**Product**
A 3D printed claw machine gripper, complete with the hoist that lowers it and the carriage that moves it sideways.

**Who needs it and why**
- A small builder of tabletop claw cabinets for fairs and school events, who makes five a year and repairs them himself.
- Arcade mechanisms are too big and heavy for these cabinets.

**What it must do**
- Move sideways by at least 60 mm, in under 1 s.
- Lower the claw by at least 170 mm, in under 4 s.
- Pick up prizes of 15 to 35 mm across and up to 30 g.
- Stop paying out when the claw lands on the prizes.
- Find the chute's end of its travel by itself after each game.
- Keep the claw from falling when the power is cut.
- Limit its own force when the claw snags or the grip jams.

**Room and mass**
- Within 200 mm along the travel, 160 mm across it and 165 mm high, with the claw up and the carriage at either end.
- At most 200 g, as it hangs in a light cabinet.

**The cabinet gives**
- Brackets of adjustable height, with M3 screws in rows of three at 60 mm pitch.
- 5 V DC at up to 3 A, through the cabinet's stop switch.
- One joystick voltage and one drop button.

**Use**
- Indoors and dry, 10 to 35 °C, up to 100 games on a busy day.
- Players can't reach the mechanism.

**Cost and making**
- This is a cheap product; cost matters more than looks or speed.
- The maker is a one-person 3D printing workshop with hand tools.
- There is no money for moulds and no metalworking machine, so anything that isn't printed must come from a catalogue.

# The design

**What the brief comes down to**

The claw will weigh about 45 g, so the line lifts 0.075 kg × 9.8 = 0.7 N with a prize. Moving at most 0.17 kg sideways at 1 m/s² takes 0.17 N, plus rolling drag. These loads suit 9 g hobby servos: 0.18 N m at stall, about 0.06 N m lasting, 500 degrees/s and 0.65 A. Three of them draw 1.95 A if all stall, within the 3 A supply.

**Design decisions**

1. **The claw hangs beside the track.** A carriage below the lower rail would lower the plate by 19 mm and make the whole 167 mm high, over the 165 mm limit. With the plate level with the rollers, the height is 147.6 mm. The price is an overhang: the line hangs 71.4 mm from the rails' ridges, and the rollers must resist its moment.

2. **Two ridged rails, with rollers between them.** Each rail is 25 mm wide and 152 mm long, with 28° flanks. The ridges locate the carriage sideways, so it needs no further guide. The overhang presses the rollers' inner halves down on the lower rail and their outer halves up on the upper one.

3. **No roller piece touches both rails.** A one-piece roller that rolls on the lower rail must skid on the upper one.
   - The idler is two free cones on a 4 mm shoulder screw.
   - The drive roller has a driven cone, a free short cone on the lower rail, and a rim wheel on a 684 bearing that rolls on the upper rail.
   - The lower rail is relieved by 1.2 mm under that wheel. The wheel is 0.4 mm larger in radius than the cone, so 0.8 mm of height remains before play.

4. **A rubber tyre drives the carriage.** With a rack and a 10 mm radius pinion, the servo would push an end stop with 180 / 10 = 18 N at stall. An O-ring on the drive cone slips first. I estimate 3 N on the tyre, which gives 1.3 N at friction 0.42 and 2.1 N at 0.7. The lower leaves 1.3 − 0.17 = 1.1 N for rolling and cable drag, still to be measured, and the servo's lasting torque gives 60 / 10.7 = 5.6 N. The speed is 8.73 rad/s × 10.7 mm = 93 mm/s.

5. **The drive roller is held at both ends.** On the servo's shaft alone, the overhang would load the servo's plain bush as a lever. An arm of the travel mount reaches between the rails and carries a 4 mm steel journal in a 4.1 mm bore.

6. **Magnets mark the ends.** Slip makes counting useless. A Hall sensor on the carriage meets a magnet in the lower rail 2.5 mm before each stop, with opposite poles up, so the controller knows the chute's end. Printed lugs are the backstop.

7. **The hoist servo turns continuously.** Half a turn of a positional servo would need a drum of 170 / π = 54 mm radius, 108 mm across. A 14 mm core with 0.4 mm line winds 45 mm a turn, at 63 mm/s. The load takes 0.7 × 7.2 = 5 N mm of the lasting 60 N mm.

8. **The line guide is also the slack sensor.** It keeps the turns on the core and leads the line through an eye over the claw's axis. A taut line holds it against the plate. When the claw lands, the guide falls back 3° on its pin, its magnet nears a sensor on the board, and paying out stops. A second sensor in its foot sees a ring magnet on the claw, and the hoist parks 3 mm short.

9. **One servo works all three fingers.** A servo for each finger would make five in all: 5 × 0.65 = 3.25 A, over the supply. Instead a 24 mm disc moves three curved arms, each through a block and a short link to a finger's lever.
   - The disc's 88° turn moves each finger by 19°.
   - The tips open to a 44 mm circle and close to 7 mm.
   - At the worst angle a finger turns 0.25° per degree of disc, so a tip presses with 60 / (3 × 0.25 × 55) = 1.5 N before friction. At friction 0.3, a 0.3 N prize needs 0.33 N a tip.

10. **The controller limits the grip.** When shut, the sloping link pushes each arm up with about 2.7 N. At the disc's pivot hole that gives 2.7 × 29 / 4.5 mm³ = 17 MPa. At stall it could reach three times as much, 52 MPa, which is all of PETG's strength of about 50 MPa. The controller therefore reads the servo's current and stops at the lasting torque. The same limit cuts a snagged hoist at 60 / 7.2 = 8 N. A heel on each link keeps it from going over centre. The arm's fatigue at that hole, notch included, must still be worked out; a wider arm would ease it.

11. **Cables move without dragging.** The claw's servo is fed by a 2 mm retractile cord that closes round a post under the plate and pulls 0.1 N at full drop. A four-core trailing cable brings power and the player's signals. Both are tied to the plate before their plugs.

**Making**

- At five a year, moulds are out of the question. Every structural piece is filament-printed in PETG, which is tough enough for thin arms and forks.
- Rails and cones get fine layers, so that they run smoothly.
- Arms, fingers and the idler's shaft lie flat, so that bending runs along the layers. With the other small linkage pieces they are printed solid.
- Printed holes come out rough, so pivots are reamed: 2.2 mm where a 2 mm pin of the claw turns, 2.1 mm in the line guide, 2.05 mm where a pin is glued, and 3.05 mm on the arms' 3 mm shoulders.
- Screws that turn, or carry something turning, have nylon patches, since liquid thread lock cracks PETG.
- Servos, horns, bearing, pins, screws, magnets, sensors, connectors and cord come from catalogues. The controller's small FR4 board is made to order, which the brief doesn't allow: the builder must agree to it, or a catalogue module must replace it.

**Assembly and service**

1. Ream the pivots, melt the M3 inserts into the rails, and glue in magnets and sensors.
2. Screw the board, then the hoist mount with its servo, under the plate.
3. Pin the guide between its lugs, pass the spool through it and tighten the spool's screw.
4. Build the drive roller on the travel mount and the idler on its shaft, then screw both under the plate.
5. Plug in the leads and tie the cables.
6. Slide the servo into the claw base, pin the fingers, links and blocks, then add disc, arms, collar and eye bolt.
7. Set the carriage on the lower rail and fit the upper rail over it, with shims for 0.4 mm of play.
8. Wind on the line, lead it through the guide, tie it to the eye bolt and plug in the claw.

For service, the claw comes off with one knot, one plug and its tie. Each servo is held by one or two ear screws.

**Check against the brief**

| Target | Verdict |
|---|---|
| Travel 60 mm in 1 s | Met: 69 mm between the end magnets; 60 mm in 60 / 93 + 0.09 = 0.74 s, with starts and stops at 1 m/s², if drag stays under 1.1 N |
| Drop 170 mm in 4 s | Met: 197 mm from the parked height; 170 mm in 2.7 s |
| Prizes 15 to 35 mm | Met: 7 to 44 mm between the tips |
| Prizes of 30 g | Force met; hold on soft or slippery prizes to be tested |
| Stop on landing | To be tested; the board's slack sensor isn't in the model yet |
| Find the chute | To be tested |
| Hold without power | To be tested: only gear friction holds, there is no brake. It must bear 5 N mm; if it slips, the spool needs a brake |
| Limit force | To be tested: it rests on the controller, whose code isn't in the model either |
| Room | Met by the mechanism: 172 × 136 × 152 mm of 200 × 160 × 165 mm, over both ends of travel, with the claw parked, shut or open. The trailing cable's slack loop has the remaining 28 mm along the travel, to be tested |
| 200 g | Estimated at 140 g; to be weighed |
| Cabinet's fixings, supply and signals | Met: three M3 inserts at 60 mm in each rail; 3 × 0.65 + 0.03 = 1.98 A of 3 A; an input each for joystick and button |
| Dry, 10 to 35 °C | Met: PETG softens only near 80 °C |
| 100 games a day | Wear to be tested |
| Low cost | Not costed; the parts must be priced before release |
| Only printed or catalogue parts | Missed by the controller's board: the builder must agree to it, or a catalogue module must replace it |

**Trade-offs, and what they leave open**

- The overhang is meant for the claw and its prize, not for a hand leaning on the plate. A snag puts 8.3 × 71.4 = 590 N mm on it, for which the travel mount has yet to be calculated.
- The tyre's grip depends on clean rails.
- The claw hangs on its servo's output shaft. It leans a few degrees, because the servo sits off centre and the cord pulls, and only the cord resists its turning on the line. If the lean spoils the grip, the claw needs a counterweight; if the turning does, a stiffer cord.
- The spool has no outer bearing, so the hoist servo's bush takes the line's pull. If the wear test shows play there, a bearing must be added.

design.py (build123d, millimetres) builds the pieces and their assembly, and ends with product, the parts list, where each made piece names the folder of its shop programs. Its other words: bodies: what moves as one, the first standing still; joins: how the copies of a body hold; joints: a tree, each at 0 in the pose drawn; stops: copies that meet at the end of a range; loops: pins that close a linkage; couples: gears, screws, belts and cables; cables: drawn only; order: each copy with the way it comes from, and how far; show: about six seconds of the product at work; stands: false if it is held, hung or bolted down; mounted: what a wall, door or bench holds; part_of: the larger machine; carries: the load of its use; yearly: how many are made in a year; spec: the ratings, loads, sizes and flows of such a product; drives: what moves each axis; tools: tool points with their payload. Part 1 of 2:

FILE: design.py
"""Printed mechanism: a carriage on two V rails, a line hoist and a three-finger claw, each on a micro servo."""

from collections import namedtuple
from math import acos, atan2, ceil, cos, degrees, floor, hypot, pi, radians, sin, sqrt, tan

from build123d import *


# Fasteners
SCREW_D, SCREW_CLEAR, SCREW_PILOT, SCREW_SINK = 2, 2.3, 1.6, 4.2  # thread-forming screws
PILOT_DEPTH, LEAD_IN = 6.4, 0.3
PIN_D, PIN_SEAT, PIN_FREE = 2, 2.05, 2.2  # ISO 2338 pins, glued in the lugs and forks
FORK_PIN_L, BASE_PIN_L = 10, 16
PIVOT_D, PIVOT_L, PIVOT_HEAD_D, PIVOT_HEAD_H, PIVOT_THREAD_L = 3, 3, 5, 1, 5  # M2 shoulder screws through the arms' whole thickness
PIVOT_PILOT, PIVOT_FREE, PIVOT_PLAY, SEAT_T = 1.7, 3.05, 0.1, 0.3  # each shoulder seats on a steel washer
INSERT_D, INSERT_L = 4, 4  # M3 heat-set inserts
SEAM_W, SEAM_DEPTH = 0.6, 0.3
TIE_W, TIE_T, TIE_SPAN, TIE_BAR, TIE_PLAY, TIE_HEAD = 2.5, 1, 10.4, 1.9, 0.4, (3, 4, 4.5)  # cable ties that relieve the moving leads

# Sensors and plugs
HALL_W, HALL_T, HALL_H, HALL_PITCH, HALL_LEG, HALL_LEG_L, HALL_POCKET_L = 4, 1.5, 3.2, 1.27, 0.4, 3, 9.5  # flat TO-92 case, legs cut short
MAGNET_T, GLUE_GAP, THIN_WIRE_D, CORD_D = 2, 0.1, 0.5, 2
Connector = namedtuple("Connector", "pins pitch length width height wall floor plug way")
XH = Connector(4, 2.5, 12.4, 5.8, 7, 0.8, 2, 7.7, 1.5)  # JST XH, for the supply
ZH = Connector(3, 1.5, 6, 3.5, 4.5, 0.5, 1, 5, 0.8)  # JST ZH, for the sensors
INLINE = Connector(3, 1.25, 5.6, 3.6, 7, 0.5, 3, 6, 1.05)  # 1.25 mm wire to wire, between the claw's servo and its cord
BOOT_L = 6

# 9 g micro servo (SG90 size): z along the output from the bottom, +x toward the lead
SERVO_L, SERVO_W, SERVO_H, SERVO_TOP = 22.6, 12, 22.7, 26.7
SERVO_NOSE = 5.9
SERVO_MID = SERVO_NOSE - SERVO_L / 2
EAR_L, EAR_Z, EAR_T, EAR_PITCH, EAR_HOLE, EAR_SLOT = 32.2, 15.9, 2.5, 27.8, 2.2, 1.1
EAR_XS = (SERVO_MID + EAR_PITCH / 2, SERVO_MID - EAR_PITCH / 2)
SPLINE_D, SPLINE_ROOT, SPLINE_TEETH, SPLINE_TOP, SPLINE_HOLE = 4.8, 4.3, 20, 29.9, 6
GEAR_D, GEAR_T, GEAR_Z, IDLER_COVER_D = 9.6, 2, 23.5, 5.6  # output gear
LEAD_Z, WIRE_D, WIRE_PITCH = 3.2, 1, 1.1
LEAD_WAY, LEAD_WAY_W = 1.4, 5  # depth and width of the grooves that pass the lead's root as a servo goes in
POCKET_L, POCKET_W, POCKET_PLAY, HORN_PLAY = 23.3, 12.4, 0.3, 0.15  # the pockets take any body to 23 x 12
HORN_Z, HORN_H, HORN_HUB, HORN_L, HORN_W, HORN_T, HORN_HOLE_R = 27.2, 4, 6.9, 16, 4.2, 1.4, 5.5
HORN_TOP = HORN_Z + HORN_H

# Claw: heights from the finger tips, radii from the hoist line
FINGER_ANGLES = (0, 120, 240)
PIVOT_R, PIVOT_Z = 19.7, 56.5
BASE_AF, BASE_T, LUG_T, SIDE_PLAY = 31, 7, 2.3, 0.2
BASE_TOP = PIVOT_Z + BASE_T / 2
SERVO_SEAT = 0.3
SERVO_Z = BASE_TOP - SERVO_SEAT
SIDE_HOLE_D, SIDE_HOLE_DEPTH = 2.8, 5
POST_W, POST_CORNER, ARCH_W, ARCH_H = 11.4, 3.8, 3.8, 8.6
FINGER_W, FINGER_T, SHANK_X, TOE_R, TIP_R, FINGER_SEAM = 11.4, 3, -1.2, 8.5, 4.4, 8
LEVER_T, LEVER_BOW, LEVER_KNEE, LEVER_EYE = 3.2, (3.5, 4.7), (9.5, 9.2), (18.2, 27.5)
HUB_R, EYE_R, FORK_GAP, FORK_DEPTH = 3.4, 3.1, 4, 3.5
LINK_L, LINK_W, FORK_PLAY = 6.6, 6, 0.3
LINK_T = FORK_GAP - 2 * FORK_PLAY
HEEL_R, HEEL_DROP, HEEL_STOP = 1.2, 2.4, 49  # the link's heel meets the arm link at this slope, just past shut, so a hard grip can't prise the arm up any further
BLOCK_REACH, BLOCK_TAIL = 5.6, 2.5
DISC_D, DISC_T, DISC_ROOF, CRANK_R, CRANK_ANGLE, HORN_ANGLE = 24, 3.2, 0.7, 8.5, -52, -22
DISC_BOSS_D, DISC_BOSS_H = 4.4, 1.4  # under the disc, for two diameters of thread at the pivots
DISC_TOP = SERVO_Z + HORN_TOP + DISC_ROOF
ARM_W, ARM_T, ARM_BOW = 6.5, PIVOT_L - 2 * PIVOT_PLAY, 8
ARM_Z = DISC_TOP + SEAT_T + PIVOT_PLAY
GRIP_SHUT, GRIP_TURN = -5, 83  # the controller's limits, half a millimetre before the tips meet, or the arms
COLLAR_D, COLLAR_T, COLLAR_NECK, COLLAR_H = 16, 1.2, 9.6, 5.9
COLLAR_WELL, COLLAR_SINK, RING_MAGNET_D, RING_MAGNET_BORE = 5.6, 2.2, 6, 3
COLLAR_TOP = DISC_TOP + COLLAR_H
DISC_SCREW_L, DISC_SCREW_FOOT, DISC_SCREW_FOOT_T, LINE_EYE_D, LINE_EYE_WIRE = 10, 4, 0.8, 5, 1.2  # an eye bolt holds the disc and takes the line
LINE_EYE_Z = 3
STALK_AT, STALK_T, STALK_TOP, STALK_FOOT_W, SOCKET_Z = (-24.5, 16.5), 5.4, 88, 4, 87  # carries the cord's socket, clear of arms and levers
EYE_AT = (PIVOT_R + LEVER_EYE[0], PIVOT_Z + LEVER_EYE[1])
BLOCK_Z = DISC_TOP - EYE_R
BLOCK_PIN_R = EYE_AT[0] - sqrt(LINK_L**2 - (BLOCK_Z - EYE_AT[1]) ** 2)
BLOCK_R = BLOCK_PIN_R - BLOCK_REACH
CRANK_AT = (CRANK_R * cos(radians(CRANK_ANGLE)), CRANK_R * sin(radians(CRANK_ANGLE)))
ARM_L = hypot(BLOCK_R - CRANK_AT[0], CRANK_AT[1])
ARM_ANGLE = degrees(atan2(-CRANK_AT[1], BLOCK_R - CRANK_AT[0]))
LINK_ANGLE = degrees(atan2(BLOCK_Z - EYE_AT[1], BLOCK_PIN_R - EYE_AT[0]))

# Carriage plate
PLATE_AF, PLATE_T, PLATE_X, PLATE_Y, PLATE_Z = 81, 3.2, -0.5, 6, 137
PLATE_TOP = PLATE_Z + PLATE_T

# Track
RAIL_X, RAIL_Y, RAIL_L, RAIL_W, FLANK = -71.4, -13.7, 152, 25, 28
RAIL_LAND, RIM_LAND = 0.4, 0.6  # blunt edges
SLOPE = tan(radians(FLANK))
RAIL_H = RAIL_LAND + RAIL_W / 2 * SLOPE
RAIL_PITCH, RAIL_PLAY = 60, 0.4  # fixings to the cabinet, where shims set the upper rail's play
STOP_INSET, STOP_T, STOP_W, STOP_H = 5.5, 3, 6, 5.4  # end stops on the lower rail's far flank
ROLLER_Z = PLATE_TOP - SERVO_W / 2
RIDGE_R, CONE_L, WAIST_GAP, DRIVE_Y, IDLER_Y = 6, 12.3, 0.2, 8, -33.2
WAIST_R = RIDGE_R + WAIST_GAP / 2 * SLOPE
RIM_R = WAIST_R + (CONE_L - RIM_LAND) * SLOPE
ROLLER_FACE = RAIL_X + WAIST_GAP / 2 + CONE_L
ROLLER_BACK = RAIL_X - WAIST_GAP / 2 - CONE_L
JOURNAL_D, JOURNAL_FREE, JOURNAL_SEAT, JOURNAL_L = 4, 4.2, 4.05, 25  # greased steel journals
SLEEVE_L, SPACER_L, WASHER_T, END_PLAY, ROLLER_SCREW_L = 18, 8, 0.5, 0.2, 35
BEARING_D, BEARING_W, BEARING_INNER, BEARING_SEAT, BEARING_SHOULDER = 9, 4, 5.6, 8.95, 7.4  # 684 ball bearing
WHEEL_W, WHEEL_RELIEF = 4.8, 1.2  # the rim of the drive roller's far cone turns by itself: it reaches the upper rail, and the lower one is relieved for it
WHEEL_Z = CONE_L - WHEEL_W
SHORT_CONE_L = WHEEL_Z - END_PLAY
TYRE_R, TYRE_CORD, TYRE_PROUD, TYRE_PLAY, TYRE_RAMP = 10.25, 1.5, 0.3, 0.05, 50  # O-ring that gives the drive cone its grip
TYRE_Z = (TYRE_R + (TYRE_CORD / 2 - TYRE_PROUD) / cos(radians(FLANK)) - WAIST_R) / SLOPE
SPACER_X = ROLLER_BACK - WASHER_T
SHAFT_D, SHAFT_L, SHAFT_PILOT, SHAFT_THREAD_L = 6.5, 46.9, 2.5, 7
AXLE_X = RAIL_X + JOURNAL_L / 2
SHAFT_X = AXLE_X + WASHER_T
SHAFT_LUG_W, SHAFT_LUG_T, SHAFT_SCREWS = 5, 5.6, ((-17.5, -27.5), (-25, -20))
IDLER_STOP, WHEEL_STOP = (sqrt(r**2 - (RIDGE_R + RAIL_H - STOP_H) ** 2) for r in (RIM_R, RIM_R + RAIL_PLAY))
STOP_Y = RAIL_L / 2 - STOP_INSET - STOP_T
TRAVEL = (RAIL_Y - STOP_Y + IDLER_STOP - IDLER_Y, RAIL_Y + STOP_Y - WHEEL_STOP - DRIVE_Y)
END_SENSOR_AT, END_MAGNET_D, END_LEAD = (-66, 25.3), 4, 2.5  # the sensor passes over a magnet in the lower rail just before each stop
END_MAGNETS = [(END_SENSOR_AT[0] - RAIL_X, END_SENSOR_AT[1] + end + side * END_LEAD - RAIL_Y) for end, side in zip(TRAVEL, (1, -1))]

# Servo mounts: x from the servo's bottom, y and z from its output
MOUNT_W, MOUNT_L, BOSS_W, BOSS_H, BOSS_L = 28, 17, 5.2, 6, 7.5
LEAD_SLOT_W, LEAD_SLOT_H = 3.8, 8.8
TRAVEL_X = ROLLER_FACE + HORN_Z
TRAVEL_BACK, TRAVEL_H, TRAVEL_GROOVE = 5.5, 13.6, 1.8  # servo raised onto the roller's axis
TRAVEL_SCREWS = [(TRAVEL_X + 3.2, DRIVE_Y - SERVO_MID + side * 9.5) for side in (-1, 1)]
OUTRIGGER_H, OUTRIGGER_T, OUTRIGGER_YS, OUTRIGGER_PLAY, OUTRIGGER_BORE, DRIVER_D = 10, 4.4, (14, 26), 0.3, 4.1, 4.4  # reaches between the rails, behind the drive roller, and bears its far end
NECK_XS, NECK_YS = (-27, -6.3), (22.3, 32)
HOIST_X, SPOOL_Y, SPOOL_Z = 36, 2, 120.5
HOIST_BACK, HOIST_H, HOIST_SEAM, HOIST_SEAM_W = 3.1, 24, 6.5, 0.8
WINDOW_W, WINDOW_H, WINDOW_Z, WINDOW_X = 9, 4, 10, -4.1
TAB_L, TAB_T = 4.5, 2.3
HOIST_SCREWS = [(HOIST_X - 11.2, SPOOL_Y - SERVO_MID + side * 9) for side in (-1, 1)]
HOIST_PEGS = [(HOIST_X - 3, y) for _, y in HOIST_SCREWS]  # under the plate, they set the mount and its spool to the guide's lugs

# Spool and line
SPOOL_D, FLANGE_T, GROOVE_W, SPOOL_FACE = 30, 4.8, 10, 8.4
RECESS_D, RECESS_DEPTH = 15, 1.2
CORE_D, PEG_D, PEG_L, PEG_R, PEG_PLAY, SPOOL_SINK, KNOT_HOLE, KNOT_PITCH = 14, 2.2, 2.2, 5.8, 0.4, 2, 1.5, 4
SPOOL_BACK = SPOOL_FACE - 2 * FLANGE_T - GROOVE_W
LINE_D, LINE_TURNS, STROKE, PARK = 0.4, 7, 200, 3  # the hoist parks the claw so far short of the guide
WIND_R = (CORE_D + LINE_D) / 2
WIND_RATE = radians(WIND_R)

# Line guide: y and z from the spool's axis
GUIDE_T, GUIDE_FOOT = 5.2, COLLAR_TOP - SPOOL_Z  # a guide round a thin line, ending on the claw's collar
GUIDE_OUTER = [(-11.2, GUIDE_FOOT), (-10.8, -19.5), (-9.4, -14), (-10.6, -6), (-12, 1), (-11.8, 8), (-9, 12.8), (0, 14), (10, 11), (17, 1), (19.3, -11), (16.8, -18.5), (13, GUIDE_FOOT)]
GUIDE_INNER = [(-5.4, GUIDE_FOOT), (-3.5, -20), (-0.2, -16), (-4.2, -10.5), (-6.9, -5), (-8, 0), (-5.7, 5.7), (0, 8), (6.4, 5.6), (10, -1), (11.8, -10), (9.5, -17.2), (3.5, GUIDE_FOOT + 1.2)]
GUIDE_EYE, GUIDE_EYE_Z, GUIDE_EYE_L, GUIDE_EYE_BOSS, GUIDE_GAP = 1.4, -13.6, 2.6, 4.8, 1.3  # the gap round the core passes two layers of line
MOUTH_D, BELL_D, BELL_H = 4.4, 6.4, 3  # a funnel over the eye, and room under it for the eye bolt and its knot
# The guide hangs on a pin. The taut line holds it against the plate; when the claw lands it falls back, and its tail lifts a magnet toward the board
GUIDE_PIN, GUIDE_SWING, GUIDE_BORE, GUIDE_HUB_R, GUIDE_HUB_L = (15.5, 11), 3, 2.1, 3, 10.4
GUIDE_LUG_T, PAD_YS, PAD_H = 2.5, (5, 8), 1.5
TAIL_YS, TAIL_ZS, TAIL_TOE, SLACK_MAGNET_D, SLACK_Y = (21, 33.4), (3, 6.8), 1.8, 3, 29
GUIDE_AT = (0, SPOOL_Y + GUIDE_PIN[0], SPOOL_Z + GUIDE_PIN[1])
GUIDE_PIN_X = GUIDE_T / 2 + FORK_PLAY + GUIDE_LUG_T
TOP_SENSOR_AT, WIRE_WAY = (-7.4, GUIDE_FOOT + 1), 1.4  # in the near foot, wired through a groove in the far face
WIRE_WAY_POINTS = [(-7.4, -14), (-8.8, -6), (-10.2, 1), (-8.5, 8), (0, 11.3), (7.5, 8.3), (12.5, 4.5)]

# Controller board under the rear of the plate, plugs downward
BOARD_L, BOARD_W, BOARD_T, BOARD_CUT, BOARD_X, BOARD_Y = 38, 21, 1.6, 9, 6, 36
BOARD_OUTLINE = [(-BOARD_L / 2, -BOARD_W / 2), (BOARD_L / 2, -BOARD_W / 2), (BOARD_L / 2, BOARD_W / 2), (BOARD_CUT - BOARD_L / 2, BOARD_W / 2), (-BOARD_L / 2, BOARD_W / 2 - BOARD_CUT)]
BOARD_HOLE, BOARD_HOLES, STANDOFF_D, STANDOFF_H = 2.2, ((-16, -7.5), (16, 7.5)), 5, 3
HEADER_PITCH, HEADER_H, HEADER_PIN, HEADER_PIN_L, HEADER_XS, HEADER_Y = 2.54, 2.5, 0.64, 6, (-3.8, 0.2, 11.5), -5.5
PLUG_L, PLUG_W, PLUG_H, CONTACT_GRIP = 7.8, 2.6, 14, 0.06
XH_AT, ZH_PLACES = (-1.5, 6), (((16.2, -5.5), 270), ((9.3, 7), 0))
SLACK_SENSOR_AT = (BOARD_X, SPOOL_Y + SLACK_Y - BOARD_Y)
INLET_L, INLET_W, INLET_H = 14, 12.5, 6
INLET_AT = (RAIL_X - RAIL_W / 2, RAIL_Y + RAIL_L / 2 + INLET_W / 2, ROLLER_Z - RIDGE_R - RAIL_H + INLET_H / 2)
PLATE_TIE, TIE_POST_T = (-17, 38.5, 123), 6  # tip of the post that carries the claw's cord and the trailing cable
COIL_AT, COIL_R, COIL_TURNS, COIL_PITCH = (-20, 26.5, 120.3), 10, 8, 2.1  # the top of the cord's closed coil
MANDREL = [(3.5, PLATE_Z), (3.5, 121), (6, 118), (6, 104), (3, 100)]  # radius and height of the post that the coil closes round
BOARD_SCREWS = [(BOARD_X - x, BOARD_Y + y) for x, y in BOARD_HOLES]
PLATE_SCREWS = [*HOIST_SCREWS, *TRAVEL_SCREWS, *SHAFT_SCREWS]

UP = (Align.CENTER, Align.CENTER, Align.MIN)
DOWN = (Align.CENTER, Align.CENTER, Align.MAX)


def facing(at, way):
    return Plane(origin=at, z_dir=way)


def bore(at, way, d, depth, lead=0.0, through=False):
    """A hole that enters at `at` along `way`, with a 45 degree lead-in at its mouth, or at both ends."""
    r = d / 2
    far = [(r, depth - lead), (r + lead, depth)] if through and lead else [(r, depth)]
    near = [(r + lead, 0), (r, lead)] if lead else [(r, 0)]
    section = Face(Wire.make_polygon([(x, 0, z) for x, z in [(0, 0), *near, *far, (0, depth)]]))
    return facing(at, way) * Solid.revolve(section, 360, Axis.Z)


def pilot(at, way, depth=PILOT_DEPTH):
    return bore(at, way, SCREW_PILOT, depth, LEAD_IN)


def cross_hole(x, z, d, width):
    return bore((x, -width / 2, z), (0, 1, 0), d, width, LEAD_IN, through=True)


def spline_points(grow=0.0):
    radii = (SPLINE_D / 2 + grow, SPLINE_ROOT / 2 + grow)
    return [(radii[k % 2] * cos(k * pi / SPLINE_TEETH), radii[k % 2] * sin(k * pi / SPLINE_TEETH)) for k in range(2 * SPLINE_TEETH)]


def horn_pocket(length=HORN_L + 2 * HORN_PLAY):
    """Takes a two-armed micro servo horn."""
    with BuildSketch(mode=Mode.PRIVATE) as pocket:
        Circle(HORN_HUB / 2 + HORN_PLAY)
        SlotOverall(length, HORN_W + 2 * HORN_PLAY)
    return pocket.sketch


def tie_slot(face, inward):
    """The way of a cable tie behind the face that its cables lie on; it runs along y."""
    plane = Plane(origin=face, x_dir=(0, 1, 0), z_dir=inward)
    return plane * Pos(0, 0, TIE_BAR) * Box(2 * TIE_SPAN, TIE_W + TIE_PLAY, TIE_T + TIE_PLAY, align=UP, mode=Mode.PRIVATE)


# ---------------------------------------------------------------- track


def make_upper_rail():
    with BuildPart() as rail:
        with BuildSketch(Plane.XZ):
            Polygon((-RAIL_W / 2, 0), (RAIL_W / 2, 0), (RAIL_W / 2, RAIL_LAND), (0, RAIL_H), (-RAIL_W / 2, RAIL_LAND), align=None)
        extrude(amount=RAIL_L / 2, both=True)
        for k in (-1, 0, 1):
            add(bore((0, k * RAIL_PITCH, 0), (0, 0, 1), INSERT_D, INSERT_L + 1, LEAD_IN), mode=Mode.SUBTRACT)
    return rail.part


def make_rail():
    """The lower rail: the upper one's section, with end stops, a relief for the rim wheel and pockets for the end magnets."""
    step, edge = SHORT_CONE_L - RIM_LAND, RAIL_W / 2 - WHEEL_RELIEF / SLOPE
    with BuildPart() as rail:
        add(make_upper_rail())
        with BuildSketch(Plane.XZ):
            Polygon((-RAIL_W, 0), (-edge, 0), (-edge, RAIL_LAND), (-step, RAIL_H - step * SLOPE - WHEEL_RELIEF), (-step, RAIL_H), (-RAIL_W, RAIL_H), align=None)
        extrude(amount=STOP_Y, both=True, mode=Mode.SUBTRACT)
        with Locations(*[(-(RAIL_W - STOP_W) / 2, side * (STOP_Y + STOP_T / 2)) for side in (-1, 1)]):
            Box(STOP_W, STOP_T, STOP_H, align=UP)
        for x, y in END_MAGNETS:
            add(bore((x, y, 0), (0, 0, 1), END_MAGNET_D + 2 * GLUE_GAP, MAGNET_T + GLUE_GAP, LEAD_IN), mode=Mode.SUBTRACT)
    return rail.part


def cone_section(start=0, end=CONE_L, grow=0):
    """Half a roller, from the waist at z = 0 to its rim, or a slice of it."""
    waist, rim = (WAIST_R + grow + z * SLOPE for z in (start, end - RIM_LAND))
    with BuildSketch(Plane.XZ, mode=Mode.PRIVATE) as section:
        Polygon((0, start), (waist, start), (rim, end - RIM_LAND), (rim, end), (0, end), align=None)
    return section.sketch


def make_free_cone():
    with BuildPart() as cone:
        revolve(cone_section(), Axis.Z)
        add(bore((0, 0, 0), (0, 0, 1), JOURNAL_FREE, CONE_L, LEAD_IN, through=True), mode=Mode.SUBTRACT)
    return cone.part


def make_short_cone():
    with BuildPart() as cone:
        revolve(cone_section(end=SHORT_CONE_L - END_PLAY), Axis.Z)
        Cylinder(BEARING_D / 2, SHORT_CONE_L, align=UP)  # a small land, so that the rim wheel rubs near the axis only
        add(bore((0, 0, 0), (0, 0, 1), JOURNAL_FREE, SHORT_CONE_L, LEAD_IN, through=True), mode=Mode.SUBTRACT)
    return cone.part


def make_rim_wheel():
    with BuildPart() as wheel:
        revolve(cone_section(start=WHEEL_Z, grow=RAIL_PLAY), Axis.Z)
        add(bore((0, 0, CONE_L), (0, 0, -1), BEARING_SEAT, BEARING_W, LEAD_IN), mode=Mode.SUBTRACT)
        Hole(BEARING_SHOULDER / 2)
    return wheel.part


SLEEVE_SEAT = ROLLER_BACK + SLEEVE_L - RAIL_X - WAIST_GAP / 2


def make_drive_cone():
    bed, low = TYRE_R - TYRE_CORD / 2, TYRE_Z - TYRE_CORD / 2 - TYRE_PLAY
    foot = TYRE_Z + TYRE_CORD / 2 * tan(radians(TYRE_RAMP / 2)) + TYRE_PLAY
    with BuildPart() as cone:
        revolve(cone_section(), Axis.Z)
        with BuildSketch(Plane.XZ):  # the tyre's groove, with a ramp that prints without support
            Polygon((bed, low), (RIM_R, low), (RIM_R, foot + (RIM_R - bed) / tan(radians(TYRE_RAMP))), (bed, foot), align=None)
        revolve(axis=Axis.Z, mode=Mode.SUBTRACT)
        with BuildSketch(Plane.XY.offset(CONE_L)):
            add(horn_pocket())
        extrude(amount=-HORN_H, mode=Mode.SUBTRACT)
        chamfer(cone.faces().sort_by(Axis.Z)[-1].inner_wires()[0].edges(), LEAD_IN)
        add(bore((0, 0, 0), (0, 0, 1), JOURNAL_SEAT, SLEEVE_SEAT, LEAD_IN), mode=Mode.SUBTRACT)
        Hole(SCREW_CLEAR / 2)
    return cone.part


SHAFT_FLAT = PLATE_Z - ROLLER_Z
SHAFT_HOLES = [(x - SHAFT_X, y - IDLER_Y) for x, y in SHAFT_SCREWS]


def make_idler_shaft():
    with BuildPart() as shaft:
        with BuildSketch(Plane.YZ):
            Circle(SHAFT_D / 2)
        extrude(amount=SHAFT_L)
        split(bisect_by=Plane.XY.offset(SHAFT_FLAT), keep=Keep.BOTTOM)
        (x0, y0), (x1, y1) = SHAFT_HOLES
        with BuildSketch(Plane.XY.offset(SHAFT_FLAT)):
            SlotCenterPoint(((x0 + x1) / 2, (y0 + y1) / 2), (x0, y0), SHAFT_LUG_W)
            Polygon((x1 - SHAFT_LUG_W / 2, 0), (x0 + SHAFT_LUG_W / 2, 0), (x0 + SHAFT_LUG_W / 2, y0), (x1, y1), (x1 - SHAFT_LUG_W / 2, y1), align=None)
        extrude(amount=-SHAFT_LUG_T)
        for x, y in SHAFT_HOLES:
            add(pilot((x, y, SHAFT_FLAT), (0, 0, -1), SHAFT_LUG_T), mode=Mode.SUBTRACT)
        add(bore((0, 0, 0), (1, 0, 0), SHAFT_PILOT, SHAFT_THREAD_L + 1.5, LEAD_IN), mode=Mode.SUBTRACT)
    return shaft.part


# ---------------------------------------------------------------- carriage


GUIDE_PIN_IN_PLATE = Vector(GUIDE_AT) + (GUIDE_PIN_X - PLATE_X, -PLATE_Y, -PLATE_Z)


def make_carriage_plate():
    with BuildPart() as plate:
        with BuildSketch():
            RegularPolygon(PLATE_AF / 2, 8, major_radius=False, rotation=22.5)
            with Locations((TRAVEL_X + POCKET_PLAY - PLATE_X, DRIVE_Y - SERVO_MID - PLATE_Y)):  # notch for the travel servo
                Rectangle(SERVO_H, POCKET_L, align=(Align.MAX, Align.CENTER), mode=Mode.SUBTRACT)
        extrude(amount=PLATE_T)
        with Locations(*[(x - PLATE_X, y - PLATE_Y, PLATE_T) for x, y in PLATE_SCREWS]):
            CounterSinkHole(SCREW_CLEAR / 2, SCREW_SINK / 2, counter_sink_angle=90)
        with Locations(*[(x - PLATE_X, y - PLATE_Y) for x, y in HOIST_PEGS]):
            Cylinder(PEG_D / 2, PEG_L, align=DOWN)
        chamfer(plate.edges().group_by(Axis.Z)[0], LEAD_IN)
        with Locations(*[(x - PLATE_X, y - PLATE_Y) for x, y in BOARD_SCREWS]):
            Cylinder(STANDOFF_D / 2, STANDOFF_H, align=DOWN)
        tip = Vector(PLATE_TIE) - (PLATE_X, PLATE_Y, PLATE_Z)
        with Locations(tip):  # post for the cable tie
            Box(TIE_POST_T, TIE_SPAN, -tip.Z, align=UP)
        add(tie_slot(tip, (0, 0, 1)), mode=Mode.SUBTRACT)
        coil = Axis((COIL_AT[0] - PLATE_X, COIL_AT[1] - PLATE_Y, 0), (0, 0, 1))
        with BuildSketch(Plane(origin=coil.position, x_dir=(1, 0, 0), z_dir=(0, -1, 0))):  # mandrel for the cord's coil
            Polygon(*[(r, z - PLATE_Z) for r, z in [(0, MANDREL[-1][1]), *MANDREL[::-1], (0, PLATE_Z)]], align=None)
        revolve(axis=coil)
        for offset in (0, GUIDE_LUG_T - BASE_PIN_L):  # lugs for the line guide
            with BuildSketch(Plane.YZ.offset(GUIDE_PIN_IN_PLATE.X + offset)):
                with Locations((GUIDE_PIN_IN_PLATE.Y, GUIDE_PIN_IN_PLATE.Z)):
                    Circle(GUIDE_HUB_R)
                    Rectangle(2 * GUIDE_HUB_R, -GUIDE_PIN_IN_PLATE.Z, align=(Align.CENTER, Align.MIN))
            extrude(amount=-GUIDE_LUG_T)
        add(bore(GUIDE_PIN_IN_PLATE, (-1, 0, 0), PIN_SEAT, BASE_PIN_L, LEAD_IN, through=True), mode=Mode.SUBTRACT)
        for x, y in BOARD_SCREWS:
            add(pilot((x - PLATE_X, y - PLATE_Y, -STANDOFF_H), (0, 0, 1), STANDOFF_H + PLATE_T - 1), mode=Mode.SUBTRACT)
    return plate.part


def ear_boss(side):
    """Plan of the boss under a servo's ear: side -1 at the lead's end, 1 at the other."""
    root, wall = -SERVO_MID + side * POCKET_L / 2, -SERVO_MID + side * MOUNT_W / 2
    edge = root + side * BOSS_W
    heel = -EAR_Z + BOSS_L
    corners = [(-EAR_Z, root), (heel + abs(edge - wall), root), (heel + abs(edge - wall), wall), (heel, edge), (-EAR_Z, edge)]
    return corners[::side]


OUTRIGGER_X = SPACER_X - OUTRIGGER_PLAY - TRAVEL_X


def make_travel_mount():
    """A trough that is open at the top, so that the servo and its lead are laid in."""
    top, bed = PLATE_Z - ROLLER_Z, -POCKET_W / 2
    (front, rear), (bend, root), (inner, outer) = OUTRIGGER_YS, NECK_XS, NECK_YS
    far, end = OUTRIGGER_X - OUTRIGGER_T, -SERVO_H - 2 * POCKET_PLAY
    with BuildPart() as mount:
        with Locations((TRAVEL_BACK, -SERVO_MID, top)):
            Box(MOUNT_L, MOUNT_W, TRAVEL_H, align=(Align.MAX, Align.CENTER, Align.MAX))
        with BuildSketch(Plane.XY.offset(top)):  # boss for the near ear
            Polygon(*ear_boss(-1), align=None)
        extrude(amount=-BOSS_H)
        with Locations((root, outer, top)):  # the outrigger's root, which takes the far ear
            Box(root + EAR_Z, outer + SERVO_MID - POCKET_L / 2, TRAVEL_H, align=Align.MAX)
            Box(root + EAR_Z + EAR_T, outer - inner, TRAVEL_H, align=Align.MAX)
        with BuildSketch():  # outrigger
            Polygon((far, 0), (OUTRIGGER_X, 0), (OUTRIGGER_X, front), (end, front), (end, inner), (-EAR_Z, inner), (-EAR_Z, outer), (bend, outer), (bend + rear - outer, rear), (far, rear), align=None)
        extrude(amount=OUTRIGGER_H / 2, both=True)
        with BuildSketch(Plane.YZ.offset(far)):
            RegularPolygon(OUTRIGGER_H / 2, 8, major_radius=False, rotation=22.5)
        extrude(amount=OUTRIGGER_T)
        add(bore((far, 0, 0), (1, 0, 0), OUTRIGGER_BORE, OUTRIGGER_T, LEAD_IN, through=True), mode=Mode.SUBTRACT)
        add(bore((far, -EAR_XS[1], 0), (1, 0, 0), DRIVER_D, end - far), mode=Mode.SUBTRACT)  # passes the far ear's screw and its driver
        with Locations((END_SENSOR_AT[0] - HALL_H / 2 - GLUE_GAP - TRAVEL_X, END_SENSOR_AT[1] - DRIVE_Y, -OUTRIGGER_H / 2)):
            Box(2 * HALL_POCKET_L, HALL_W + 2 * GLUE_GAP, HALL_T + GLUE_GAP, align=(Align.MIN, Align.CENTER, Align.MIN), mode=Mode.SUBTRACT)
        with Locations((POCKET_PLAY, -SERVO_MID, bed)):
            Box(SERVO_H, POCKET_L, SERVO_W, align=(Align.MAX, Align.CENTER, Align.MIN), mode=Mode.SUBTRACT)
        with Locations((-LEAD_Z, -SERVO_MID, bed - TRAVEL_GROOVE)):  # lead slot, on as a groove along the floor and through the far wall
            Box(LEAD_SLOT_W, MOUNT_W, TRAVEL_H, align=UP, mode=Mode.SUBTRACT)
        for x in EAR_XS:
            add(pilot((-EAR_Z, -x, 0), (1, 0, 0)), mode=Mode.SUBTRACT)
        for x, y in TRAVEL_SCREWS:
            add(pilot((x - TRAVEL_X, y - DRIVE_Y, top), (0, 0, -1)), mode=Mode.SUBTRACT)
    return mount.part


def make_hoist_mount():
    top = PLATE_Z - SPOOL_Z
    with BuildPart() as mount:
        with Locations((HOIST_BACK, -SERVO_MID, top)):
            Box(MOUNT_L, MOUNT_W, HOIST_H, align=(Align.MAX, Align.CENTER, Align.MAX))
            Box(TAB_L, MOUNT_W + 2 * TAB_L, TAB_T, align=(Align.MAX, Align.CENTER, Align.MAX))
        with Locations((POCKET_PLAY, -SERVO_MID)):
            Box(SERVO_H, POCKET_L, POCKET_W, align=(Align.MAX, Align.CENTER, Align.CENTER), mode=Mode.SUBTRACT)
        chamfer(mount.faces().sort_by(Axis.X)[0].inner_wires()[0].edges(), LEAD_IN)
        with BuildSketch():  # boss for the far ear
            Polygon(*ear_boss(1), align=None)
        extrude(amount=BOSS_H / 2, both=True)
        with Locations((-LEAD_Z, 0)):
            Box(LEAD_SLOT_W, MOUNT_W, LEAD_SLOT_H, mode=Mode.SUBTRACT)
        with Locations((-LEAD_Z, -SERVO_MID - POCKET_L / 2)):  # groove from the pocket's mouth to the lead slot
            Box(MOUNT_L, 2 * LEAD_WAY, LEAD_WAY_W, align=(Align.MAX, Align.CENTER, Align.CENTER), mode=Mode.SUBTRACT)
        with Locations((WINDOW_X, -SERVO_MID, WINDOW_Z)):  # the near window runs straight through, and passes the lead with its plug on
            Box(WINDOW_W, MOUNT_W, WINDOW_H, mode=Mode.SUBTRACT)
            Box(WINDOW_W, WINDOW_W, WINDOW_H, align=(Align.MIN, Align.CENTER, Align.CENTER), mode=Mode.SUBTRACT)
        with Locations((HOIST_BACK, -SERVO_MID, HOIST_SEAM)):
            Box(2 * HOIST_SEAM_W, MOUNT_W, HOIST_SEAM_W, mode=Mode.SUBTRACT)
        add(pilot((-EAR_Z, -EAR_XS[1], 0), (1, 0, 0)), mode=Mode.SUBTRACT)
        for x, y in HOIST_SCREWS:
            add(pilot((x - HOIST_X, y - SPOOL_Y, top), (0, 0, -1)), mode=Mode.SUBTRACT)
        for x, y in HOIST_PEGS:
            add(bore((x - HOIST_X, y - SPOOL_Y, top), (0, 0, -1), PEG_D + PEG_PLAY, PEG_L + PEG_PLAY, LEAD_IN), mode=Mode.SUBTRACT)
    return mount.part


def make_horn_flange():
    slot_depth = SPOOL_FACE - (HOIST_X - HORN_TOP)
    with BuildPart() as flange:
        Cylinder(SPOOL_D / 2, FLANGE_T, align=UP)
        with BuildSketch(Plane.XY.offset(FLANGE_T)):
            add(horn_pocket(SPOOL_D + 2 * HORN_W))
        extrude(amount=-slot_depth, mode=Mode.SUBTRACT)
        with Locations((0, 0, FLANGE_T)):
            Cylinder(RECESS_D / 2, RECESS_DEPTH, align=DOWN, mode=Mode.SUBTRACT)
        for side in (-1, 1):
            add(bore((0, side * PEG_R, 0), (0, 0, 1), PEG_D + PEG_PLAY, PEG_L + PEG_PLAY, LEAD_IN), mode=Mode.SUBTRACT)
        Hole(SCREW_CLEAR / 2)
    return flange.part


def make_spool():
    with BuildPart() as spool:
        Cylinder(SPOOL_D / 2, FLANGE_T, align=UP)
        Cylinder(CORE_D / 2, FLANGE_T + GROOVE_W, align=UP)
        with Locations(*[(0, side * PEG_R, FLANGE_T + GROOVE_W) for side in (-1, 1)]):
            Cylinder(PEG_D / 2, PEG_L, align=UP)
        chamfer(spool.edges().group_by(Axis.Z)[-1], LEAD_IN)
        Cylinder(SCREW_SINK / 2, SPOOL_SINK, align=UP, mode=Mode.SUBTRACT)
        Hole(SCREW_CLEAR / 2)
        with Locations(*[(CORE_D / 2 + KNOT_HOLE, y) for y in (0, -KNOT_PITCH)]):  # the line's end is tied round the bridge between these holes
            Hole(KNOT_HOLE / 2)
    return spool.part


def fallen(y, z):
    """Where the guide is drawn that comes to (y, z) when it has fallen back."""
    at = Vector(GUIDE_PIN) + (Vector(y, z) - Vector(GUIDE_PIN)).rotate(Axis.Z, -GUIDE_SWING)
    return at.X, at.Y


def make_line_guide():
    top, (root, tip), (low, high) = PLATE_Z - SPOOL_Z, TAIL_YS, TAIL_ZS
    waist, board, eye_foot = top - PAD_H, top - STANDOFF_H - BOARD_T, GUIDE_EYE_Z - GUIDE_EYE_L
    with BuildPart() as guide:
        with BuildSketch(Plane.YZ):
            with BuildLine():
                Spline(*GUIDE_OUTER)
                Spline(*GUIDE_INNER)
                Line(GUIDE_OUTER[0], GUIDE_INNER[0])
                Polyline(GUIDE_OUTER[-1], (GUIDE_INNER[-1][0], GUIDE_FOOT), GUIDE_INNER[-1])
            make_face()
            # A pad meets the plate when the line is taut, and the tail's toe meets the board, beside its sensor, when it is slack
            Polygon((PAD_YS[0], GUIDE_PIN[1]), (GUIDE_PIN[0] - 1, low), (tip, low), fallen(tip, board), fallen(tip - TAIL_TOE, board), (tip - TAIL_TOE, high), (root, high),
                    (GUIDE_PIN[0] + GUIDE_HUB_R, waist), (PAD_YS[1] + PAD_H, waist), (PAD_YS[1], top), (PAD_YS[0], top), align=None)
            with Locations((-SPOOL_Y, GUIDE_EYE_Z - GUIDE_EYE_L / 2)):
                Circle(GUIDE_EYE_BOSS / 2)
            with Locations((0, 0), Vector(fallen(0, 0)) / 2):
                Circle(CORE_D / 2 + GUIDE_GAP, mode=Mode.SUBTRACT)
        extrude(amount=GUIDE_T / 2, both=True)
        with BuildSketch(Plane.YZ.offset(GUIDE_T / 2)):
            with Locations(GUIDE_PIN):
                Circle(GUIDE_HUB_R)
        extrude(amount=-GUIDE_HUB_L)
        add(bore((GUIDE_T / 2, *GUIDE_PIN), (-1, 0, 0), GUIDE_BORE, GUIDE_HUB_L, LEAD_IN, through=True), mode=Mode.SUBTRACT)
        with BuildSketch(Plane.XZ.offset(SPOOL_Y)):
            Polygon((0, GUIDE_FOOT), (BELL_D / 2, GUIDE_FOOT), (BELL_D / 2, eye_foot - BELL_H), (GUIDE_EYE / 2, eye_foot), (GUIDE_EYE / 2, GUIDE_EYE_Z),
                    (MOUTH_D / 2, GUIDE_EYE_Z + BELL_H), (0, GUIDE_EYE_Z + BELL_H), align=None)
        revolve(axis=Axis((0, -SPOOL_Y, 0), (0, 0, 1)), mode=Mode.SUBTRACT)
        with Locations((-GUIDE_T / 2, *TOP_SENSOR_AT)):
            Box(HALL_W + 2 * GLUE_GAP, HALL_T + 2 * GLUE_GAP, HALL_POCKET_L, align=(Align.MIN, Align.CENTER, Align.MIN), mode=Mode.SUBTRACT)
        with BuildSketch(Plane.YZ.offset(-GUIDE_T / 2)):
            with BuildLine(mode=Mode.PRIVATE) as way:
                Spline(*WIRE_WAY_POINTS)
            SlotArc(way.edge(), WIRE_WAY)
        extrude(amount=WIRE_WAY, mode=Mode.SUBTRACT)
        add(bore((0, SLACK_Y, high), (0, 0, -1), SLACK_MAGNET_D + 2 * GLUE_GAP, MAGNET_T), mode=Mode.SUBTRACT)
    return guide.part


def make_controller_board():
    with BuildPart() as board:
        with BuildSketch():
            Polygon(*BOARD_OUTLINE, align=None)
            with Locations(*BOARD_HOLES):
                Circle(BOARD_HOLE / 2, mode=Mode.SUBTRACT)
        extrude(amount=BOARD_T)
    return board.part


# ---------------------------------------------------------------- claw

LUG_SPAN = FINGER_W + 2 * (SIDE_PLAY + LUG_T)


def make_claw_base():
    with BuildPart() as base:
        with BuildSketch():
            RegularPolygon(BASE_AF / 2, 6, major_radius=False, rotation=30)
        extrude(amount=-BASE_T)
        with BuildSketch(Plane.XY.offset(-BASE_T)):
            with Locations((SERVO_MID, 0)):
                RectangleRounded(EAR_L, POST_W, POST_CORNER)
        extrude(amount=BASE_T - SERVO_SEAT + EAR_Z)
        with Locations((SERVO_MID, 0, -SERVO_SEAT - POCKET_PLAY)):
            Box(POCKET_L, POCKET_W, SERVO_H, align=UP, mode=Mode.SUBTRACT)
        inner_edges = base.edges().filter_by(Axis.Y).group_by(Axis.Z)[-1].sort_by(Axis.X)[1:-1]
        chamfer(inner_edges, LEAD_IN)
        with BuildSketch(Plane.YZ):  # arch for the servo's lead
            with Locations((0, ARCH_H - ARCH_W / 2)):
                Circle(ARCH_W / 2)
                Rectangle(ARCH_W, ARCH_H - ARCH_W / 2, align=(Align.CENTER, Align.MAX))
        extrude(amount=BASE_AF / 2, mode=Mode.SUBTRACT)
        with BuildSketch(Plane.XZ):  # the servo slides in from behind, its lead's root in this groove
            face = SERVO_MID + POCKET_L / 2
            Polygon((face, 0), (face + LEAD_WAY, 0), (face + LEAD_WAY, LEAD_WAY_W), (face, LEAD_WAY_W + LEAD_WAY), align=None)
        extrude(amount=-POST_W, mode=Mode.SUBTRACT)
        with BuildSketch(Plane.XY.offset(-BASE_T)):  # foot and stalk for the cord's socket
            SlotCenterPoint((Vector(STALK_AT) + (EAR_XS[1], 0)) / 2, STALK_AT, STALK_FOOT_W)
        extrude(amount=BASE_T)
        with Locations((*STALK_AT, -BASE_T)):
            Box(STALK_T, INLINE.length, STALK_TOP - BASE_TOP + BASE_T, align=UP)
        for angle in FINGER_ANGLES:
            for offset in (-LUG_SPAN / 2, LUG_SPAN / 2 - LUG_T):
                with BuildSketch(Plane.XZ.rotated((0, 0, angle)).offset(offset)):
                    with Locations((PIVOT_R, -BASE_T / 2)):
                        Circle(BASE_T / 2)
                        Rectangle(PIVOT_R - BASE_AF / 2 + 1, BASE_T, align=(Align.MAX, Align.CENTER))
                extrude(amount=LUG_T)
            add(Rot(0, 0, angle) * cross_hole(PIVOT_R, -BASE_T / 2, PIN_SEAT, LUG_SPAN), mode=Mode.SUBTRACT)
        for angle in (-60, 60):
            add(Rot(0, 0, angle) * bore((BASE_AF / 2, 0, -BASE_T / 2), (-1, 0, 0), SIDE_HOLE_D, SIDE_HOLE_DEPTH), mode=Mode.SUBTRACT)
        for x in EAR_XS:
            add(pilot((x, 0, EAR_Z - SERVO_SEAT), (0, 0, -1)), mode=Mode.SUBTRACT)
    return base.part


def make_finger():
    sole = -PIVOT_Z + FINGER_T / 2
    tip = (TIP_R - PIVOT_R + FINGER_T / 2, sole)
    with BuildPart() as finger:
        with BuildSketch(Plane.XZ):
            with BuildLine():
                FilletPolyline((SHANK_X, 0), (SHANK_X, sole), tip, radius=TOE_R)
                offset(amount=FINGER_T / 2)
            make_face()
            with BuildLine():
                bow = ThreePointArc((0, 0), LEVER_BOW, LEVER_KNEE)
                TangentArc(LEVER_KNEE, LEVER_EYE, tangent=bow % 1)
                offset(amount=LEVER_T / 2)
            make_face()
            Circle(HUB_R)
            with Locations(LEVER_EYE):
                Circle(EYE_R)
            with Locations((SHANK_X + FINGER_T / 2, -FINGER_SEAM)):
                Rectangle(2 * SEAM_DEPTH, SEAM_W, mode=Mode.SUBTRACT)
        extrude(amount=FINGER_W / 2, both=True)
        with Locations((LEVER_EYE[0], 0, LEVER_EYE[1] - FORK_DEPTH)):
            Box(3 * EYE_R, FORK_GAP, 3 * EYE_R, align=UP, mode=Mode.SUBTRACT)
        add(cross_hole(0, 0, PIN_FREE, FINGER_W), mode=Mode.SUBTRACT)
        add(cross_hole(*LEVER_EYE, PIN_SEAT, FINGER_W), mode=Mode.SUBTRACT)
    return finger.part


def make_finger_link():
    heel = Vector(HEEL_R - FORK_DEPTH, -HEEL_DROP).rotate(Axis.Z, HEEL_STOP - 180)
    with BuildPart() as link:
        with BuildSketch(Plane.XZ):
            with Locations((LINK_L / 2, 0)):
                SlotCenterToCenter(LINK_L, LINK_W)
            with Locations((LINK_L, 0)):
                SlotCenterPoint(heel / 2, heel, 2 * HEEL_R)
        extrude(amount=LINK_T / 2, both=True)
        for x in (0, LINK_L):
            add(cross_hole(x, 0, PIN_FREE, LINK_T), mode=Mode.SUBTRACT)
    return link.part


def make_arm_link():
    with BuildPart() as block:
        with BuildSketch(Plane.XZ):
            with Locations((BLOCK_REACH, 0)):
                Circle(EYE_R)
                Rectangle(BLOCK_REACH + BLOCK_TAIL, 2 * EYE_R, align=(Align.MAX, Align.CENTER))
        extrude(amount=FINGER_W / 2, both=True)
        with Locations((BLOCK_REACH, 0, 0)):
            Box(2 * FORK_DEPTH, FORK_GAP, 3 * EYE_R, mode=Mode.SUBTRACT)
        add(cross_hole(BLOCK_REACH, 0, PIN_SEAT, FINGER_W), mode=Mode.SUBTRACT)
        add(bore((0, 0, EYE_R), (0, 0, -1), PIVOT_PILOT, 2 * EYE_R, LEAD_IN), mode=Mode.SUBTRACT)
    return block.part


def make_curved_arm():
    with BuildPart() as arm:
        with BuildSketch():
            with BuildLine(mode=Mode.PRIVATE) as spine:
                ThreePointArc((0, 0), (ARM_L / 2, -ARM_BOW), (ARM_L, 0))
            SlotArc(spine.edge(), ARM_W)
        extrude(amount=ARM_T)
        with Locations((0, 0), (ARM_L, 0)):
            Hole(PIVOT_FREE / 2)
    return arm.part


def make_servo_disc():
    with BuildPart() as disc:
        Cylinder(DISC_D / 2, DISC_T, align=DOWN)
        with BuildSketch(Plane.XY.offset(-DISC_ROOF)):
            add(horn_pocket(), rotation=HORN_ANGLE)
        extrude(amount=-DISC_T, mode=Mode.SUBTRACT)
        Hole(SCREW_CLEAR / 2)
        chamfer(disc.faces().sort_by(Axis.Z)[0].inner_wires()[0].edges(), LEAD_IN)
        with PolarLocations(CRANK_R, len(FINGER_ANGLES), CRANK_ANGLE):
            Cylinder(DISC_BOSS_D / 2, DISC_T + DISC_BOSS_H, align=DOWN)
            CounterSinkHole(PIVOT_PILOT / 2, PIVOT_PILOT / 2 + LEAD_IN, counter_sink_angle=90)
    return disc.part


def make_claw_collar():
    with BuildPart() as collar:
        Cylinder(COLLAR_NECK / 2, COLLAR_H, align=DOWN)
        Cylinder(COLLAR_D / 2, COLLAR_T, align=DOWN)
        CounterBoreHole(SCREW_CLEAR / 2, COLLAR_WELL / 2, COLLAR_SINK)
        add(bore((0, 0, -COLLAR_H), (0, 0, 1), RING_MAGNET_D + 2 * GLUE_GAP, MAGNET_T + GLUE_GAP, LEAD_IN), mode=Mode.SUBTRACT)
    return collar.part


# ---------------------------------------------------------------- bought parts


def make_servo_case():
    with BuildPart() as case:
        with Locations((SERVO_MID, 0)):
            Box(SERVO_L, SERVO_W, SERVO_H, align=UP)
        with BuildSketch(Plane.XY.offset(EAR_Z)):
            with Locations((SERVO_MID, 0)):
                Rectangle(EAR_L, SERVO_W)
            for x, side in zip(EAR_XS, (1, -1)):
                with Locations((x, 0)):
                    Circle(EAR_HOLE / 2, mode=Mode.SUBTRACT)
                with Locations((x + side * EAR_HOLE, 0)):
                    Rectangle(2 * EAR_HOLE, EAR_SLOT, mode=Mode.SUBTRACT)
        extrude(amount=EAR_T)
        with BuildSketch(Plane.XY.offset(SERVO_H)):
            Circle(SERVO_NOSE - 0.05)
            with Locations((-SERVO_NOSE, 0)):
                Circle(IDLER_COVER_D / 2)
        extrude(amount=SERVO_TOP - SERVO_H)
        with Locations((0, 0, GEAR_Z - 0.05)):
            Cylinder(GEAR_D / 2 + 0.05, GEAR_T + 0.1, align=UP, mode=Mode.SUBTRACT)
        with Locations((0, 0, EAR_Z)):
            Cylinder(SPLINE_D / 2 + 0.03, SERVO_TOP, align=UP, mode=Mode.SUBTRACT)
    return case.part


def make_servo_output():
    with BuildPart() as output:
        with Locations((0, 0, EAR_Z + 0.1)):
            Cylinder(SPLINE_D / 2, HORN_Z - EAR_Z - 0.3, align=UP)
        with Locations((0, 0, GEAR_Z)):
            Cylinder(GEAR_D / 2, GEAR_T, align=UP)
        with BuildSketch(Plane.XY.offset(SPLINE_TOP)):
            Polygon(*spline_points(), align=None)
        extrude(amount=SERVO_TOP - SPLINE_TOP + 0.3)
        with Locations((0, 0, SPLINE_TOP)):
            Cylinder(SCREW_D / 2, SPLINE_HOLE, align=DOWN, mode=Mode.SUBTRACT)
    return output.part


def make_horn():
    with BuildPart() as horn:
        Cylinder(HORN_HUB / 2, HORN_H, align=UP)
        with BuildSketch(Plane.XY.offset(HORN_H)):
            SlotOverall(HORN_L, HORN_W)
            with GridLocations(2 * HORN_HOLE_R, 0, 2, 1):
                Circle(0.6, mode=Mode.SUBTRACT)
        extrude(amount=-HORN_T)
        with BuildSketch():
            Polygon(*spline_points(0.02), align=None)
        extrude(amount=SPLINE_TOP - HORN_Z, mode=Mode.SUBTRACT)
        Hole(EAR_HOLE / 2)
    return horn.part


def cross_recess(top):
    with BuildSketch(Plane.XY.offset(top), mode=Mode.PRIVATE) as recess:
        Rectangle(2, 0.5)
        Rectangle(0.5, 2)
    return recess.sketch


def make_pan_screw(length, head_d=3.8, head_h=1.6, point=0.5):
    with BuildPart() as screw:
        Cylinder(head_d / 2, head_h, align=UP)
        fillet(screw.edges().sort_by(Axis.Z)[-1], head_h / 2)
        Cylinder(SCREW_D / 2, length, align=DOWN)
        chamfer(screw.edges().sort_by(Axis.Z)[0], point)
        extrude(cross_recess(head_h), amount=-0.9, mode=Mode.SUBTRACT)
    return screw.part


def make_eye_bolt():
    with BuildPart() as bolt:
        Cylinder(DISC_SCREW_FOOT / 2, DISC_SCREW_FOOT_T, align=UP)
        Cylinder(SCREW_D / 2, DISC_SCREW_L, align=DOWN)
        with Locations((0, 0, LINE_EYE_Z)):
            Torus((LINE_EYE_D - LINE_EYE_WIRE) / 2, LINE_EYE_WIRE / 2, rotation=(90, 0, 0))
    return bolt.part


def make_sunk_screw(length=8):
    with BuildPart() as screw:
        Cone(SCREW_D / 2, 2, 1, align=DOWN)
        Cylinder(SCREW_D / 2, length, align=DOWN)
        chamfer(screw.edges().sort_by(Axis.Z)[0], 0.5)
        extrude(cross_recess(0), amount=-0.6, mode=Mode.SUBTRACT)
    return screw.part


def make_cap_screw(length):
    with BuildPart() as screw:
        Cylinder(1.9, SCREW_D, align=UP)
        Cylinder(SCREW_D / 2, length, align=DOWN)
        with BuildSketch(Plane.XY.offset(SCREW_D)):
            RegularPolygon(0.75, 6, major_radius=False)
        extrude(amount=-1.1, mode=Mode.SUBTRACT)
    return screw.part

def make_shoulder_screw(d, length, head_d, head_h, thread_d, thread_l, key):
    with BuildPart() as screw:
        Cylinder(thread_d / 2, thread_l, align=DOWN)
        Cylinder(d / 2, length, align=UP)
        with Locations((0, 0, length)):
            Cylinder(head_d / 2, head_h, align=UP)
        with BuildSketch(Plane.XY.offset(length + head_h)):
            RegularPolygon(key / 2, 6, major_radius=False)
        extrude(amount=-0.7 * head_h, mode=Mode.SUBTRACT)
    return screw.part


def make_pin(length):
    with BuildPart() as pin:
        Cylinder(PIN_D / 2, length, align=UP)
        chamfer(pin.edges().filter_by(GeomType.CIRCLE), 0.2)
    return pin.part


def make_ring(outer, inner, length, align=UP):
    with BuildPart() as ring:
        Cylinder(outer / 2, length, align=align)
        Hole(inner / 2)
    return ring.part


def make_tyre():
    with BuildPart() as tyre:
        Torus(TYRE_R, TYRE_CORD / 2)
    return tyre.part


def make_magnet(d):
    with BuildPart() as magnet:
        Cylinder(d / 2, MAGNET_T, align=UP)
        chamfer(magnet.edges().filter_by(GeomType.CIRCLE), 0.15)
    return magnet.part


def make_hall_sensor():
    with BuildPart() as sensor:
        Box(HALL_W, HALL_T, HALL_H, align=UP)
        with GridLocations(HALL_PITCH, 0, 3, 1):
            Box(HALL_LEG, HALL_LEG, HALL_H + HALL_LEG_L, align=UP)
    return sensor.part


def make_cable_tie(span, bar, bundle):
    """Drawn tight round a bar (y > 0) and what lies on it (y < 0)."""
    room = bar + bundle
    with BuildPart() as tie:
        with BuildSketch():
            with Locations((0, room / 2 - bundle)):
                RectangleRounded(span + 2 * TIE_T, room + 2 * TIE_T, TIE_T)
                Rectangle(span, room, mode=Mode.SUBTRACT)
        extrude(amount=TIE_W / 2, both=True)
        with Locations((span / 2, min(bar, TIE_BAR), 0)):
            Box(*TIE_HEAD, align=(Align.MIN, Align.MAX, Align.CENTER))
    return tie.part


def make_servo_header():
    with BuildPart() as header:
        Box(HEADER_PITCH, 3 * HEADER_PITCH, HEADER_H, align=UP)
        with GridLocations(0, HEADER_PITCH, 1, 3):
            Box(HEADER_PIN, HEADER_PIN, HEADER_H + HEADER_PIN_L, align=UP)
    return header.part


def make_servo_plug():
    with BuildPart() as plug:
        Box(PLUG_W, PLUG_L, PLUG_H, align=UP)
        with GridLocations(0, HEADER_PITCH, 1, 3):
            Box(HEADER_PIN - CONTACT_GRIP, HEADER_PIN - CONTACT_GRIP, HEADER_PIN_L + 1, align=UP, mode=Mode.SUBTRACT)
    return plug.part


def make_socket(kind):
    with BuildPart() as socket:
        Box(kind.length, kind.width, kind.height, align=UP)
        with Locations((0, 0, kind.floor)):
            Box(kind.length - 2 * kind.wall, kind.width - 2 * kind.wall, kind.height, align=UP, mode=Mode.SUBTRACT)
            Box(kind.pitch, kind.width / 2, kind.height, align=(Align.CENTER, Align.MIN, Align.MIN), mode=Mode.SUBTRACT)
        with GridLocations(kind.pitch, 0, kind.pins, 1):
            Hole(kind.way / 2)
    return socket.part


def make_plug(kind):
    with BuildPart() as plug:
        Box(kind.length - 2 * kind.wall + CONTACT_GRIP, kind.width - 2 * kind.wall, kind.plug, align=UP)
        Box(kind.pitch - 0.2, kind.width / 2, kind.plug, align=(Align.CENTER, Align.MIN, Align.MIN))
        with GridLocations(kind.pitch, 0, kind.pins, 1):
            Hole(kind.way / 2)
    return plug.part


def make_cord_socket():
    """The claw's end of the retractile cord, with its moulded boot."""
    with BuildPart() as socket:
        add(make_socket(INLINE))
        Cone(CORD_D / 2 + 0.4, INLINE.width / 2 - 0.1, BOOT_L, align=DOWN)
        Cylinder(CORD_D / 2, BOOT_L, align=DOWN, mode=Mode.SUBTRACT)
    return socket.part


def make_inlet():
    with BuildPart() as inlet:
        Box(INLET_L, INLET_W, INLET_H, align=(Align.MIN, Align.CENTER, Align.CENTER))
        chamfer(inlet.edges().filter_by(Axis.X).group_by(Axis.Z)[0], 1)
        with Locations((0, 0, -INLET_H / 2)):
            Box(INLET_L / 2, INLET_W / 3, 2, align=(Align.MIN, Align.CENTER, Align.CENTER))
    return inlet.part


# ---------------------------------------------------------------- places


def polar(angle, r, z, across=0):
    """A point of the claw, in the plane of the finger at `angle`."""
    a = radians(angle)
    return (r * cos(a) - across * sin(a), r * sin(a) + across * cos(a), z)


def across(angle):
    return (-sin(radians(angle)), cos(radians(angle)), 0)


def on_x(x, y, z, way=1, turn=0):
    """Lays a piece's z along +x or -x of the machine, with its own x toward -y and then turned."""
    return Plane(origin=(x, y, z), x_dir=(0, -1, 0), z_dir=(way, 0, 0)).location * Rot(0, 0, turn)


def linkage(turn):
    """With the disc turned clockwise by `turn`: how far arm, arm link, finger and finger link have turned at their pivots."""
    crank = radians(CRANK_ANGLE - turn)
    reach = sqrt(ARM_L**2 - (CRANK_R * sin(crank)) ** 2)
    swing = degrees(atan2(-CRANK_R * sin(crank), reach)) - ARM_ANGLE
    x, z = CRANK_R * cos(crank) + reach + BLOCK_REACH - PIVOT_R, BLOCK_Z - PIVOT_Z
    lever, span = hypot(*LEVER_EYE), hypot(x, z)
    lean = atan2(x, z) + acos((lever**2 + span**2 - LINK_L**2) / (2 * lever * span))
    finger = degrees(atan2(*LEVER_EYE) - lean)
    link = degrees(atan2(z - lever * cos(lean), x - lever * sin(lean))) - LINK_ANGLE - finger
    return swing + turn, -swing, finger, link


CLAW_SERVO = Pos(0, 0, SERVO_Z)
HOIST_SERVO = on_x(HOIST_X, SPOOL_Y, SPOOL_Z, -1)
TRAVEL_SERVO = on_x(TRAVEL_X, DRIVE_Y, ROLLER_Z, -1)
CLAW_SHAFT, HOIST_SHAFT = CLAW_SERVO * Rot(0, 0, HORN_ANGLE), HOIST_SERVO * Rot(0, 0, 90)
FINGERS = [Rot(0, 0, angle) for angle in FINGER_ANGLES]
LOWER_RAIL = Pos(RAIL_X, RAIL_Y, ROLLER_Z - RIDGE_R - RAIL_H)
UPPER_RAIL = Pos(RAIL_X, RAIL_Y, ROLLER_Z + RIDGE_R + RAIL_PLAY + RAIL_H) * Rot(180, 0, 0)
BOARD = Pos(BOARD_X, BOARD_Y, PLATE_Z - STANDOFF_H) * Rot(0, 180, 0)
HEADERS = [BOARD * Pos(x, HEADER_Y, BOARD_T) for x in HEADER_XS]
XH_SOCKET = BOARD * Pos(XH_AT[0], XH_AT[1], BOARD_T)
ZH_SOCKETS = [BOARD * Pos(x, y, BOARD_T) * Rot(0, 0, turn) for (x, y), turn in ZH_PLACES]
CORD_SOCKET = Plane(origin=(STALK_AT[0] - (STALK_T + INLINE.width) / 2, STALK_AT[1], SOCKET_Z), x_dir=(0, -1, 0), z_dir=(0, 0, -1)).location
SOCKET_TIE = Pos(STALK_AT[0] - STALK_T / 2, STALK_AT[1], SOCKET_Z - TIE_W) * Rot(0, 0, -90)
TOP_SENSOR = Pos((HALL_W - GUIDE_T) / 2 + GLUE_GAP, SPOOL_Y + TOP_SENSOR_AT[0], SPOOL_Z + TOP_SENSOR_AT[1])
END_SENSOR = Plane(origin=(END_SENSOR_AT[0] - HALL_H / 2, END_SENSOR_AT[1], ROLLER_Z + (HALL_T - OUTRIGGER_H) / 2 + GLUE_GAP), x_dir=(0, 1, 0), z_dir=(1, 0, 0)).location
FAR_CONE = on_x(RAIL_X - WAIST_GAP / 2, DRIVE_Y, ROLLER_Z, -1)
PIVOTS = [place * Pos(x, y, DISC_TOP) for x, y in (CRANK_AT, (BLOCK_R, 0)) for place in FINGERS]

if __name__ == "__main__":
    free_cone, servo_case, servo_output, horn = make_free_cone(), make_servo_case(), make_servo_output(), make_horn()
    finger, finger_link, arm_link, curved_arm = make_finger(), make_finger_link(), make_arm_link(), make_curved_arm()
    insert, pivot_washer, end_magnet = make_ring(INSERT_D, 3, INSERT_L, DOWN), make_ring(5, EAR_HOLE, SEAT_T), make_magnet(END_MAGNET_D)
